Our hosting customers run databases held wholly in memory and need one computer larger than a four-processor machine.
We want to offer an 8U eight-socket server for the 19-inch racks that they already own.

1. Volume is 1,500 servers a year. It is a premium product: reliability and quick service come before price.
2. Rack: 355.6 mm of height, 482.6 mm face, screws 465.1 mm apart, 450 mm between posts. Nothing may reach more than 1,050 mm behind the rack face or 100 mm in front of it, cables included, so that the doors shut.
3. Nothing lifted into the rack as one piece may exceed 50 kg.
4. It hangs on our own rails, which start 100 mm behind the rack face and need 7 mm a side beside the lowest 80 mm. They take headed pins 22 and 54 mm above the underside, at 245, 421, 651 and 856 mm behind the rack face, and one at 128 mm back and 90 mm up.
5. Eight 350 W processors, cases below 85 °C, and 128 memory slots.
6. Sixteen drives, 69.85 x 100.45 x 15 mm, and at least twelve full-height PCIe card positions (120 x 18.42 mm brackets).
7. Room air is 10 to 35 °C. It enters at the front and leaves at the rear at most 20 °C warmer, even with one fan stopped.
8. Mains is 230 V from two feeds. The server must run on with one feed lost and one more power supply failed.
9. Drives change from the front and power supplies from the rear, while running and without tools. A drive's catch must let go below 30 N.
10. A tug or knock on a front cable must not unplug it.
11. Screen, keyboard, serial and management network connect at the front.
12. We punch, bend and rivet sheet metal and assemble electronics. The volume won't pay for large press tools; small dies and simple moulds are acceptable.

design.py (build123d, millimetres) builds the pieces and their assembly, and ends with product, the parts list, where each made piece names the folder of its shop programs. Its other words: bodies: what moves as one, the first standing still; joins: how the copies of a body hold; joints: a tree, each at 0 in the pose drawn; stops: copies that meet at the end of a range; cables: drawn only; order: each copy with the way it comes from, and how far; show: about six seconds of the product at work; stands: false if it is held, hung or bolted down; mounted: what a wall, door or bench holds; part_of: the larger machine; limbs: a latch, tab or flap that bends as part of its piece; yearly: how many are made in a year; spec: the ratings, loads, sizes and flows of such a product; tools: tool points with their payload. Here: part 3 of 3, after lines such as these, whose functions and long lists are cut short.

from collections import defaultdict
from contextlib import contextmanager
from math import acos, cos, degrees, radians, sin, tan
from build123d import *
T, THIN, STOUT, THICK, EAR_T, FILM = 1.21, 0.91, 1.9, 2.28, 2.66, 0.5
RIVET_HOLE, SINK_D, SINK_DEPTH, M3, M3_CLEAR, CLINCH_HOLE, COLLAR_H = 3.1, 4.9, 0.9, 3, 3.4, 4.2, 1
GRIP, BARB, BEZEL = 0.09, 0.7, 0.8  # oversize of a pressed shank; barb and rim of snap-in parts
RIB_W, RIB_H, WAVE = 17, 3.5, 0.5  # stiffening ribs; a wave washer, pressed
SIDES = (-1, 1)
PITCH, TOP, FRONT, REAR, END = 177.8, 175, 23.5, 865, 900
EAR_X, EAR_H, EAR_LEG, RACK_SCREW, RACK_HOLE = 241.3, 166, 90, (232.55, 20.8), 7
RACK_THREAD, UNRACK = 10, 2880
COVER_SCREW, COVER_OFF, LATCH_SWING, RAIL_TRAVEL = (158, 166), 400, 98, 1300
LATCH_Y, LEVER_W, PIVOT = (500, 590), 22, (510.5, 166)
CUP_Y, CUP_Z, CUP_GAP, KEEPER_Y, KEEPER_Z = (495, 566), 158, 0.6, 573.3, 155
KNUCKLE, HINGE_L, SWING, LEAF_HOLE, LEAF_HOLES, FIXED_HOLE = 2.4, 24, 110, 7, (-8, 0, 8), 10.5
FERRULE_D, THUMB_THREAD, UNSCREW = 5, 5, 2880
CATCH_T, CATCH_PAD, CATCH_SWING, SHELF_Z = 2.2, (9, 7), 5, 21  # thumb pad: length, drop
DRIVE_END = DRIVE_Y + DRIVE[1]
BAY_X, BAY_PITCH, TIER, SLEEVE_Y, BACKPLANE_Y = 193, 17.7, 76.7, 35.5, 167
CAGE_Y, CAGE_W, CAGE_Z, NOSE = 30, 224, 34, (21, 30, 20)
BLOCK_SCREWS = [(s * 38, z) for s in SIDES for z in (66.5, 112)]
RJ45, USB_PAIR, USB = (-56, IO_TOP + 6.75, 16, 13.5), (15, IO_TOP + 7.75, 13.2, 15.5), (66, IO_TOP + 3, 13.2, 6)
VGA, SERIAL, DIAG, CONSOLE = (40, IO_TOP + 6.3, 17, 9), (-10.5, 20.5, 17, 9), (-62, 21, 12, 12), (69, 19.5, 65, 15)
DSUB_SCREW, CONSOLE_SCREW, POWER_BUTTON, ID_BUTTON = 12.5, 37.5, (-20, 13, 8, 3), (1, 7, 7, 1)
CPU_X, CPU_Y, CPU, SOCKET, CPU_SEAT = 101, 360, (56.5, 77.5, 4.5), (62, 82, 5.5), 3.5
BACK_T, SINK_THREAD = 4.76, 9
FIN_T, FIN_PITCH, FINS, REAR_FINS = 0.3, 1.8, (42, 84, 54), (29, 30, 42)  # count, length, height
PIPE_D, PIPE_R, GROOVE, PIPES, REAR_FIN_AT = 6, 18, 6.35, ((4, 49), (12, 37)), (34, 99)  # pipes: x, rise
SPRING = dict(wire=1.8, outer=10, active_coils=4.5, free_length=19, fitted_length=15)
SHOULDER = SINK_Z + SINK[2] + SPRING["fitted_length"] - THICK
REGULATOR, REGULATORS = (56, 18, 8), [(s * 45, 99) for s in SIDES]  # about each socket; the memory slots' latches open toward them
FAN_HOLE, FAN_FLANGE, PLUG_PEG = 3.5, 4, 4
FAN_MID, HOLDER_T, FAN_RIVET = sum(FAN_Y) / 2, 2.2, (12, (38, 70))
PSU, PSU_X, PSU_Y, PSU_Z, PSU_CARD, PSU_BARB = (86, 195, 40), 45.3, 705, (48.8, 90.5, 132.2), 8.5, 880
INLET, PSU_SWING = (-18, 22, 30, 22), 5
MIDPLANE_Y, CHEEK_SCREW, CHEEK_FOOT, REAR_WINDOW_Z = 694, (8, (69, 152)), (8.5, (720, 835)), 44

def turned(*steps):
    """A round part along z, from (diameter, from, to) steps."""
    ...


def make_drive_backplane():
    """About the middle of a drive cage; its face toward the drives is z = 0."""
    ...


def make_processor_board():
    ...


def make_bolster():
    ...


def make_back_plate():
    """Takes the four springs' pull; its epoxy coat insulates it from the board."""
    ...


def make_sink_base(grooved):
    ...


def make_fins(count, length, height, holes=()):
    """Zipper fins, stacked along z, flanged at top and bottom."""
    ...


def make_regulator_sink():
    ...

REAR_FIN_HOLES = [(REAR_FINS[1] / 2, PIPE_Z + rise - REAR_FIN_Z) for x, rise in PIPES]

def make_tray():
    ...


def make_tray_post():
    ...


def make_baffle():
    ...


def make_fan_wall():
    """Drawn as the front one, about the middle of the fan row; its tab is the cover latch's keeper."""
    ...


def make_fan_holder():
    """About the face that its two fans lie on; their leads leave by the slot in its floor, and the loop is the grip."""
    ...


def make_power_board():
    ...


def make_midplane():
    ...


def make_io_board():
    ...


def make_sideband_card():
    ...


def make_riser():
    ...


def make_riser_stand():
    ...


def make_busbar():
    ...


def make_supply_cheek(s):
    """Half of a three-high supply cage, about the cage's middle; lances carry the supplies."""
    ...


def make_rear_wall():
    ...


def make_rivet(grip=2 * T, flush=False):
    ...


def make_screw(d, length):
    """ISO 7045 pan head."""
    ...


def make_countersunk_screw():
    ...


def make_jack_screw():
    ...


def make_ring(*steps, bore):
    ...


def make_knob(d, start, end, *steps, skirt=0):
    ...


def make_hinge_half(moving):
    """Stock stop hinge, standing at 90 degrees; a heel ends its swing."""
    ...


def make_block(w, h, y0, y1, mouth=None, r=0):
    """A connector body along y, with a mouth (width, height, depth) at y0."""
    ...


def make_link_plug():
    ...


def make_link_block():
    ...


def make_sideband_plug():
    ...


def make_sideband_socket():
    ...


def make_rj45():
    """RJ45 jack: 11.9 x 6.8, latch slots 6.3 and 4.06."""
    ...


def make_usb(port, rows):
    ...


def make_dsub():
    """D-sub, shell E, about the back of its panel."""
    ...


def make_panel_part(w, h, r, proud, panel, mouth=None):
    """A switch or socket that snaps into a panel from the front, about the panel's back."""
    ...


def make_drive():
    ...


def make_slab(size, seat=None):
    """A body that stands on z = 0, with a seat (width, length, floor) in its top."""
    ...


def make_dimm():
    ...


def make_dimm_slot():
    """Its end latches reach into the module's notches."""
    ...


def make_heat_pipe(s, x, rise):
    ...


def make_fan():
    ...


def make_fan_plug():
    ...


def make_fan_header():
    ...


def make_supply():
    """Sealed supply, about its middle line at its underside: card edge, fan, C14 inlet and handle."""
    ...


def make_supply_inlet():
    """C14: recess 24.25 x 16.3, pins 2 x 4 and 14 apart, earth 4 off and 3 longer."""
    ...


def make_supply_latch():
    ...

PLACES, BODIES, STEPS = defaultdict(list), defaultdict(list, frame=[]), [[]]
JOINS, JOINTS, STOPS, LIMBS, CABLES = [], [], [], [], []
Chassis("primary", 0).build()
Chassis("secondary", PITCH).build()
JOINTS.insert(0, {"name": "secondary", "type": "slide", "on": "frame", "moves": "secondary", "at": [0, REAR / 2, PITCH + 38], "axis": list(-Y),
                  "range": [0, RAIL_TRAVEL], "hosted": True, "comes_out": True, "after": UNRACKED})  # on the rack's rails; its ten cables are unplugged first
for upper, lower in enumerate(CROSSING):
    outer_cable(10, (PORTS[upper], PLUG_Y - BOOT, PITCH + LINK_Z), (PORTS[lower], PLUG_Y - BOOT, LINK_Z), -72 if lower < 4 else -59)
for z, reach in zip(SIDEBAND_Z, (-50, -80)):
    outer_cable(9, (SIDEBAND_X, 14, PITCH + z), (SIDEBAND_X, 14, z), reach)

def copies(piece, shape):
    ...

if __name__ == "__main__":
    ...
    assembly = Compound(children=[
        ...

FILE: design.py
        *copies("Drive backplane", make_drive_backplane()),  # Drive backplane
        *copies("Processor board", make_processor_board()),  # Processor board
        *copies("Bolster", make_bolster()),  # Bolster
        *copies("Back plate", make_back_plate()),  # Back plate
        *copies("Sink base", make_sink_base(False)),  # Sink base
        *copies("Pipe base", make_sink_base(True)),  # Pipe base

        *copies("Sink fins", make_fins(*FINS)),  # Sink fins
        *copies("Rear fins", make_fins(*REAR_FINS, REAR_FIN_HOLES)),  # Rear fins
        *copies("Sink spring", make_ring((SPRING["outer"], 0, SPRING["fitted_length"]), bore=SPRING["outer"] - 2 * SPRING["wire"])),  # Sink spring
        *copies("Regulator sink", make_regulator_sink()),  # Regulator sink
        *copies("Tray", make_tray()),  # Tray
        *copies("Tray post", make_tray_post()),  # Tray post
        *copies("Air baffle", make_baffle()),  # Air baffle
        *copies("Fan wall", make_fan_wall()),  # Fan wall
        *copies("Fan holder", make_fan_holder()),  # Fan holder
        *copies("Power board", make_power_board()),  # Power board
        *copies("Supply backplane", make_midplane()),  # Supply backplane
        *copies("IO board", make_io_board()),  # IO board
        *copies("Sideband card", make_sideband_card()),  # Sideband card
        *copies("Riser", make_riser()),  # Riser
        *copies("Riser stand", make_riser_stand()),  # Riser stand
        *copies("Busbar", make_busbar()),  # Busbar
        *copies("Left supply cheek", make_supply_cheek(-1)),  # Left supply cheek
        *copies("Right supply cheek", make_supply_cheek(1)),  # Right supply cheek
        *copies("Rear wall", make_rear_wall()),  # Rear wall
        *copies("Rivet", make_rivet()),  # Rivet
        *copies("Flush rivet", make_rivet(flush=True)),  # Flush rivet
        *copies("Ear rivet", make_rivet(2 * T + EAR_T)),  # Ear rivet
        *copies("Retainer rivet", make_rivet(T + STOUT)),  # Retainer rivet
        *copies("Latch pin", make_rivet(LEVER_W + 2 * (CUP_GAP + T))),  # Latch pin
        *copies("Fan rivet", make_rivet(HOLDER_T + FAN_FLANGE, flush=True)),  # Fan rivet
        *copies("Latch washer", make_ring((7, 0, WAVE), bore=3.2)),  # Latch washer
        *copies("Bus washer", make_ring((9, 0, WAVE), bore=4.3)),  # Bus washer
        *copies("Screw M3x5", make_screw(3, 5)),  # Screw M3x5
        *copies("Screw M3x6", make_screw(3, 6)),  # Screw M3x6
        *copies("Screw M4x8", make_screw(4, 8)),  # Screw M4x8
        *copies("Panel screw", make_screw(2.9, 9.5)),  # Panel screw
        *copies("Jack screw", make_jack_screw()),  # Jack screw
        *copies("Handle screw", make_countersunk_screw()),  # Handle screw
        *copies("Standoff 3", make_ring((CLINCH_HOLE, 0, 3), bore=M3)),  # Standoff 3
        *copies("Standoff 4", make_ring((CLINCH_HOLE, 0, 4), bore=M3)),  # Standoff 4
        *copies("Standoff 5", make_ring((CLINCH_HOLE, 0, 5), bore=M3)),  # Standoff 5
        *copies("Standoff 7", make_ring((CLINCH_HOLE, 0, 7), bore=M3)),  # Standoff 7
        *copies("Standoff 16", make_ring((CLINCH_HOLE, 0, 16), bore=M3)),  # Standoff 16
        *copies("Bus nut", make_ring((5.4, -0.9, 0), (7.9, 0, 2), bore=4)),  # Bus nut
        *copies("Rail pin", turned((CLINCH_HOLE + GRIP, -T, 0), (5, 0, 0.6), (3.5, 0.6, 2.2), (6, 2.2, 3.3))),  # Rail pin
        *copies("Cover pin", turned((M3 + GRIP, -4, 0))),  # Cover pin
        *copies("Rack ferrule", make_ring((RACK_HOLE + GRIP, -EAR_T, 0), (10, 0, 2), bore=6.1)),  # Rack ferrule
        *copies("Rack screw", make_knob(13, 2, 12, (6, -RACK_THREAD, 2))),  # Rack screw
        *copies("Ferrule", make_ring((FERRULE_D + GRIP, -T, 0), (7.5, 0, 7), bore=3.1)),  # Ferrule
        *copies("Thumbscrew", make_knob(10, 4, 13, (M3, -THUMB_THREAD, 8), skirt=3)),  # Thumbscrew
        *copies("Hinge leaf", make_hinge_half(True)),  # Hinge leaf
        *copies("Hinge butt", make_hinge_half(False)),  # Hinge butt
        *copies("Link plug", make_link_plug()),  # Link plug
        *copies("Link receptacle", make_link_block()),  # Link receptacle
        *copies("Sideband plug", make_sideband_plug()),  # Sideband plug
        *copies("Sideband socket", make_sideband_socket()),  # Sideband socket
        *copies("RJ45 jack", make_rj45()),  # RJ45 jack
        *copies("USB pair", make_usb(USB_PAIR, (-4.2, 4.2))),  # USB pair
        *copies("USB port", make_usb(USB, (0,))),  # USB port
        *copies("VGA port", make_dsub()),  # VGA port
        *copies("Serial port", make_dsub()),  # Serial port
        *copies("Diagnostics port", make_panel_part(*DIAG[2:], 0, 8, T, (7, 7, 6))),  # Diagnostics port
        *copies("Power button", make_panel_part(*POWER_BUTTON[1:], 0.8, 3)),  # Power button
        *copies("Locator button", make_panel_part(*ID_BUTTON[1:], 0.8, 3)),  # Locator button
        *copies("Drive", make_drive()),  # Drive
        *copies("Drive connector", make_block(5, 42, DRIVE_END - 5, BACKPLANE_Y, (1.6, 38.4, 6))),  # Drive connector
        *copies("Processor socket", make_slab(SOCKET, (CPU[0] + 0.2, CPU[1] + 0.2, CPU_SEAT))),  # Processor socket
        *copies("Processor", make_slab(CPU)),  # Processor
        *copies("Regulator", make_slab(REGULATOR)),  # Regulator
        *copies("Sink screw", turned((4, -SINK_THREAD, 0), (5.5, 0, SHOULDER), (10.5, SHOULDER, SHOULDER + 3))),  # Sink screw
        *copies("Memory slot", make_dimm_slot()),  # Memory slot
        *copies("Memory module", make_dimm()),  # Memory module
        *copies("Long heat pipe left", make_heat_pipe(-1, *PIPES[0])),  # Long heat pipe left
        *copies("Long heat pipe right", make_heat_pipe(1, *PIPES[0])),  # Long heat pipe right
        *copies("Short heat pipe left", make_heat_pipe(-1, *PIPES[1])),  # Short heat pipe left
        *copies("Short heat pipe right", make_heat_pipe(1, *PIPES[1])),  # Short heat pipe right
        *copies("Fan", make_fan()),  # Fan
        *copies("Fan plug", make_fan_plug()),  # Fan plug
        *copies("Fan header", make_fan_header()),  # Fan header
        *copies("Power supply", make_supply()),  # Power supply
        *copies("Supply inlet", make_supply_inlet()),  # Supply inlet
        *copies("Supply latch", make_supply_latch()),  # Supply latch
        *copies("Supply connector", make_block(66, 8, PSU_Y, MIDPLANE_Y, (60.4, 2, 8.5))),  # Supply connector
    ])


def made(material, finish, *names):
    return {name: {"folder": name.lower().replace(" ", "_"), "material": material, "finish": finish} for name in names}


def bought(name, finish="zinc steel", material="steel", **more):
    return {"bought": name, "finish": finish, "material": material, **more}


def thread(male, d, pitch, *runs):
    return [{"male": male, "d": d, "pitch": pitch, "from": start, "to": end} for start, end in runs]


SUPPLY = "power supply 230 V to 12 V 1800 W, sealed, with fan, fuse and C14 inlet"
BLACK = ("black plastic", "PBT-GF30 V0")
DSUB_THREADS = thread(False, M3, 0.5, *[([s * DSUB_SCREW, 0, 0], [s * DSUB_SCREW, 7, 0]) for s in SIDES])
product = {
    "name": "Eight-socket 8U rack server",
    "yearly": 1500,
    "pieces": {
        **made("galvanised steel DX51D", "zinc steel", "Base", "Left wall panel", "Right wall panel", "Left ear", "Right ear", "Front cover", "Rear cover",
               "Latch cup", "Latch lever", "Port wall", "Blank wall", "Brow", "Hinge bracket", "Door", "Slot filler", "Sideband bracket", "Port cage",
               "Blank cage", "Cable arm", "Retainer hood", "Retainer plate", "Drive sleeve", "Tray", "Tray post", "Fan wall", "Riser stand", "Left supply cheek",
               "Right supply cheek", "Rear wall"),
        **made("mild steel S235", "black paint", "Handle", "Back plate"),
        **made("steel DC01", "nickel", "Bolster"),
        **made("PC V0", "#2c2c2e plastic", "Ear overlay", "Hood overlay", "Info tag"),
        **made("PC-ABS V0", "black plastic", "Operator panel", "Drive carrier", "Air baffle", "Fan holder"),
        **made("FR4", "green plastic", "Processor board", "Power board", "Supply backplane", "Drive backplane", "IO board", "Sideband card", "Riser"),
        **made("copper", "copper", "Sink base", "Pipe base"),
        **made("copper", "tin", "Busbar"),
        **made("aluminium 1050-H14", "nickel", "Sink fins", "Rear fins"),
        **made("aluminium 6063-T6", "aluminium", "Regulator sink"),
        **made("spring steel", "steel", "Sink spring"),
        "Rivet": bought("blind rivet 3 x 6, flat head", set=True),
        "Flush rivet": bought("blind rivet 3 x 6, countersunk", set=True),
        "Retainer rivet": bought("blind rivet 3 x 6, flat head", set=True),
        "Ear rivet": bought("blind rivet 3 x 8, flat head", set=True),
        "Latch pin": bought("semi-tubular rivet 3 x 28", set=True),
        "Fan rivet": bought("blind rivet 3 x 10, countersunk, for plastics", "aluminium", "aluminium", set=True),
        "Latch washer": {"bought": "DIN137 M3"},
        "Bus washer": {"bought": "DIN137 M4"},
        **{f"Screw {size}": {"bought": f"ISO7045 {size}"} for size in ("M3x5", "M3x6", "M4x8")},
        "Panel screw": {"bought": "TAPPING 2.9x9.5"},
        "Jack screw": bought("D-sub jack screw M3", "nickel", threads=thread(True, M3, 0.5, ([0, 0, 0], [0, 0, -6]))),
        "Handle screw": {"bought": "ISO10642 M3x8"},
        **{f"Standoff {length}": {"bought": f"STANDOFF M3x{length}"} for length in (3, 4, 5, 7, 16)},
        "Bus nut": {"bought": "CLINCH M4"},
        "Rail pin": bought("self-clinching keyhole pin 6 x 3.3"),
        "Cover pin": bought("self-clinching pin 3 x 4"),
        **{half: bought("captive panel screw M6, press-in", "nickel") for half in ("Rack ferrule", "Rack screw")},
        "Ferrule": bought("captive thumbscrew M3, press-in"),
        "Thumbscrew": bought("captive thumbscrew M3, press-in", "#4a86d8 plastic", threads=thread(True, M3, 0.5, ([0, 0, -T], [0, 0, -THUMB_THREAD]))),
        **{half: bought(f"stop hinge {HINGE_L} mm, {SWING} degrees") for half in ("Hinge leaf", "Hinge butt")},
        "Link plug": bought("processor link cable plug, with latch", *BLACK, grams=60),
        "Link receptacle": bought("four-port link receptacle on cables", *BLACK, grams=120,
                                  threads=thread(False, M3, 0.5, *[([x, CAGE_Y + T, z], [x, CAGE_Y + 9, z]) for x, z in BLOCK_SCREWS])),
        "Sideband plug": bought("sideband cable plug, with latch", *BLACK),
        "Sideband socket": bought("sideband socket, shielded", "nickel", grams=6),
        "RJ45 jack": bought("RJ45 jack, shielded", *BLACK),
        "USB pair": bought("USB-A socket, two high", *BLACK),
        "USB port": bought("USB-A socket", "#1f3f9a plastic", BLACK[1]),
        "VGA port": bought("D-sub socket DE-15", *BLACK, threads=DSUB_THREADS),
        "Serial port": bought("D-sub plug DE-9", "nickel", grams=8, threads=DSUB_THREADS),
        "Diagnostics port": bought("snap-in panel socket, diagnostics", *BLACK),
        "Power button": bought("snap-in push switch 12 V, oval, with lamp", "dark grey plastic", BLACK[1]),
        "Locator button": bought("snap-in push switch 12 V, square, with lamp", "dark grey plastic", BLACK[1]),
        "Drive": bought("drive 2.5 x 15, solid state, 12 V 12 W", "aluminium", "aluminium", grams=150),
        "Drive connector": bought("drive connector SFF-8639", *BLACK),
        "Processor socket": bought("socket LGA 4677", *BLACK),
        "Processor": bought("processor 350 W", "nickel", "copper", grams=120),
        "Regulator": bought("regulator module 12 V to 1.8 V 100 A, loss 12 W", "dark grey plastic", "copper", grams=35),
        "Sink screw": bought(f"shoulder screw M4, 5.5 x {SHOULDER:.1f}", threads=thread(True, 4, 0.7, ([0, 0, 0], [0, 0, -SINK_THREAD]))),
        "Memory slot": bought("DIMM socket DDR5, 288 contacts", "ivory plastic", BLACK[1]),
        "Memory module": bought("DIMM DDR5 10 W", "green plastic", "FR4", grams=20),
        **{f"{size} heat pipe {hand}": bought(f"heat pipe 6 x {length}, bent", "copper", "copper", grams=22) for size, length in (("Long", 255), ("Short", 235)) for hand in ("left", "right")},
        "Fan": bought("fan 60 x 56, counter-rotating, 12 V 40 W 80 CFM 1400 Pa", *BLACK, grams=190),
        "Fan plug": bought("blind-mate fan plug, snap-in", *BLACK),
        "Fan header": bought("blind-mate fan header", *BLACK),
        "Power supply": bought(SUPPLY, grams=1000),
        "Supply inlet": bought(SUPPLY, *BLACK),
        "Supply latch": bought(SUPPLY, "orange paint", "stainless spring steel 301", flexible=True),
        "Supply connector": bought("card-edge power connector 150 A", *BLACK),
    },
    "bodies": BODIES,
    "joins": JOINS,
    "joints": JOINTS,
    "stops": STOPS,
    "limbs": LIMBS,
    "cables": CABLES,
    "order": STEPS[0],
    "stands": False,
    "mounted": ["Base-1", "Left ear-1", "Right ear-1"],
    "part_of": "19-inch rack with rails",
    "spec": {
        "size": [2 * EAR_X, None, PITCH + TOP], "grams": 81000, "volts": 230, "watts": 5520,
        "mates": [["Left ear-1", "rack 19 8U"], ["Drive carrier-1", "drive 2.5 bay"], ["Drive-1", "drive 2.5"], ["Slot filler-1", "PCIe bracket"],
                  ["RJ45 jack-1", "RJ45 jack"], ["Fan-1", "fan 60"], ["Memory module-1", "DIMM"], ["Supply inlet-1", "C14"]],
        "swap": {"pull": [0, -1, 0], "grip": "Handle-3", "release": "secondary left rack screw", "tools": False, "undo": ["Rack screw-3", "Rack screw-4"]},
        "air": {"in": [0, -1, 0], "watts": 5520, "rise": 20},
        "amps": {"Busbar-1": 230, "Busbar-2": 230},
    },
    "show": [
        {"light": True, "seconds": 0.5},
        {"move": {"secondary right door screw": UNSCREW, "secondary retainer screw": UNSCREW, "secondary latch": LATCH_SWING}, "seconds": 1},
        {"move": {"secondary front cover": COVER_OFF, "secondary right door": SWING}, "seconds": 1.5},
        {"move": {"secondary retainer": SWING, "secondary right drive 4 catch": CATCH_SWING, "secondary supply latch 6": PSU_SWING}, "seconds": 1},
        {"move": {"secondary right drive 4": 120, "secondary supply 6": 150, "secondary fan module 5": 120}, "seconds": 2},
    ],
}
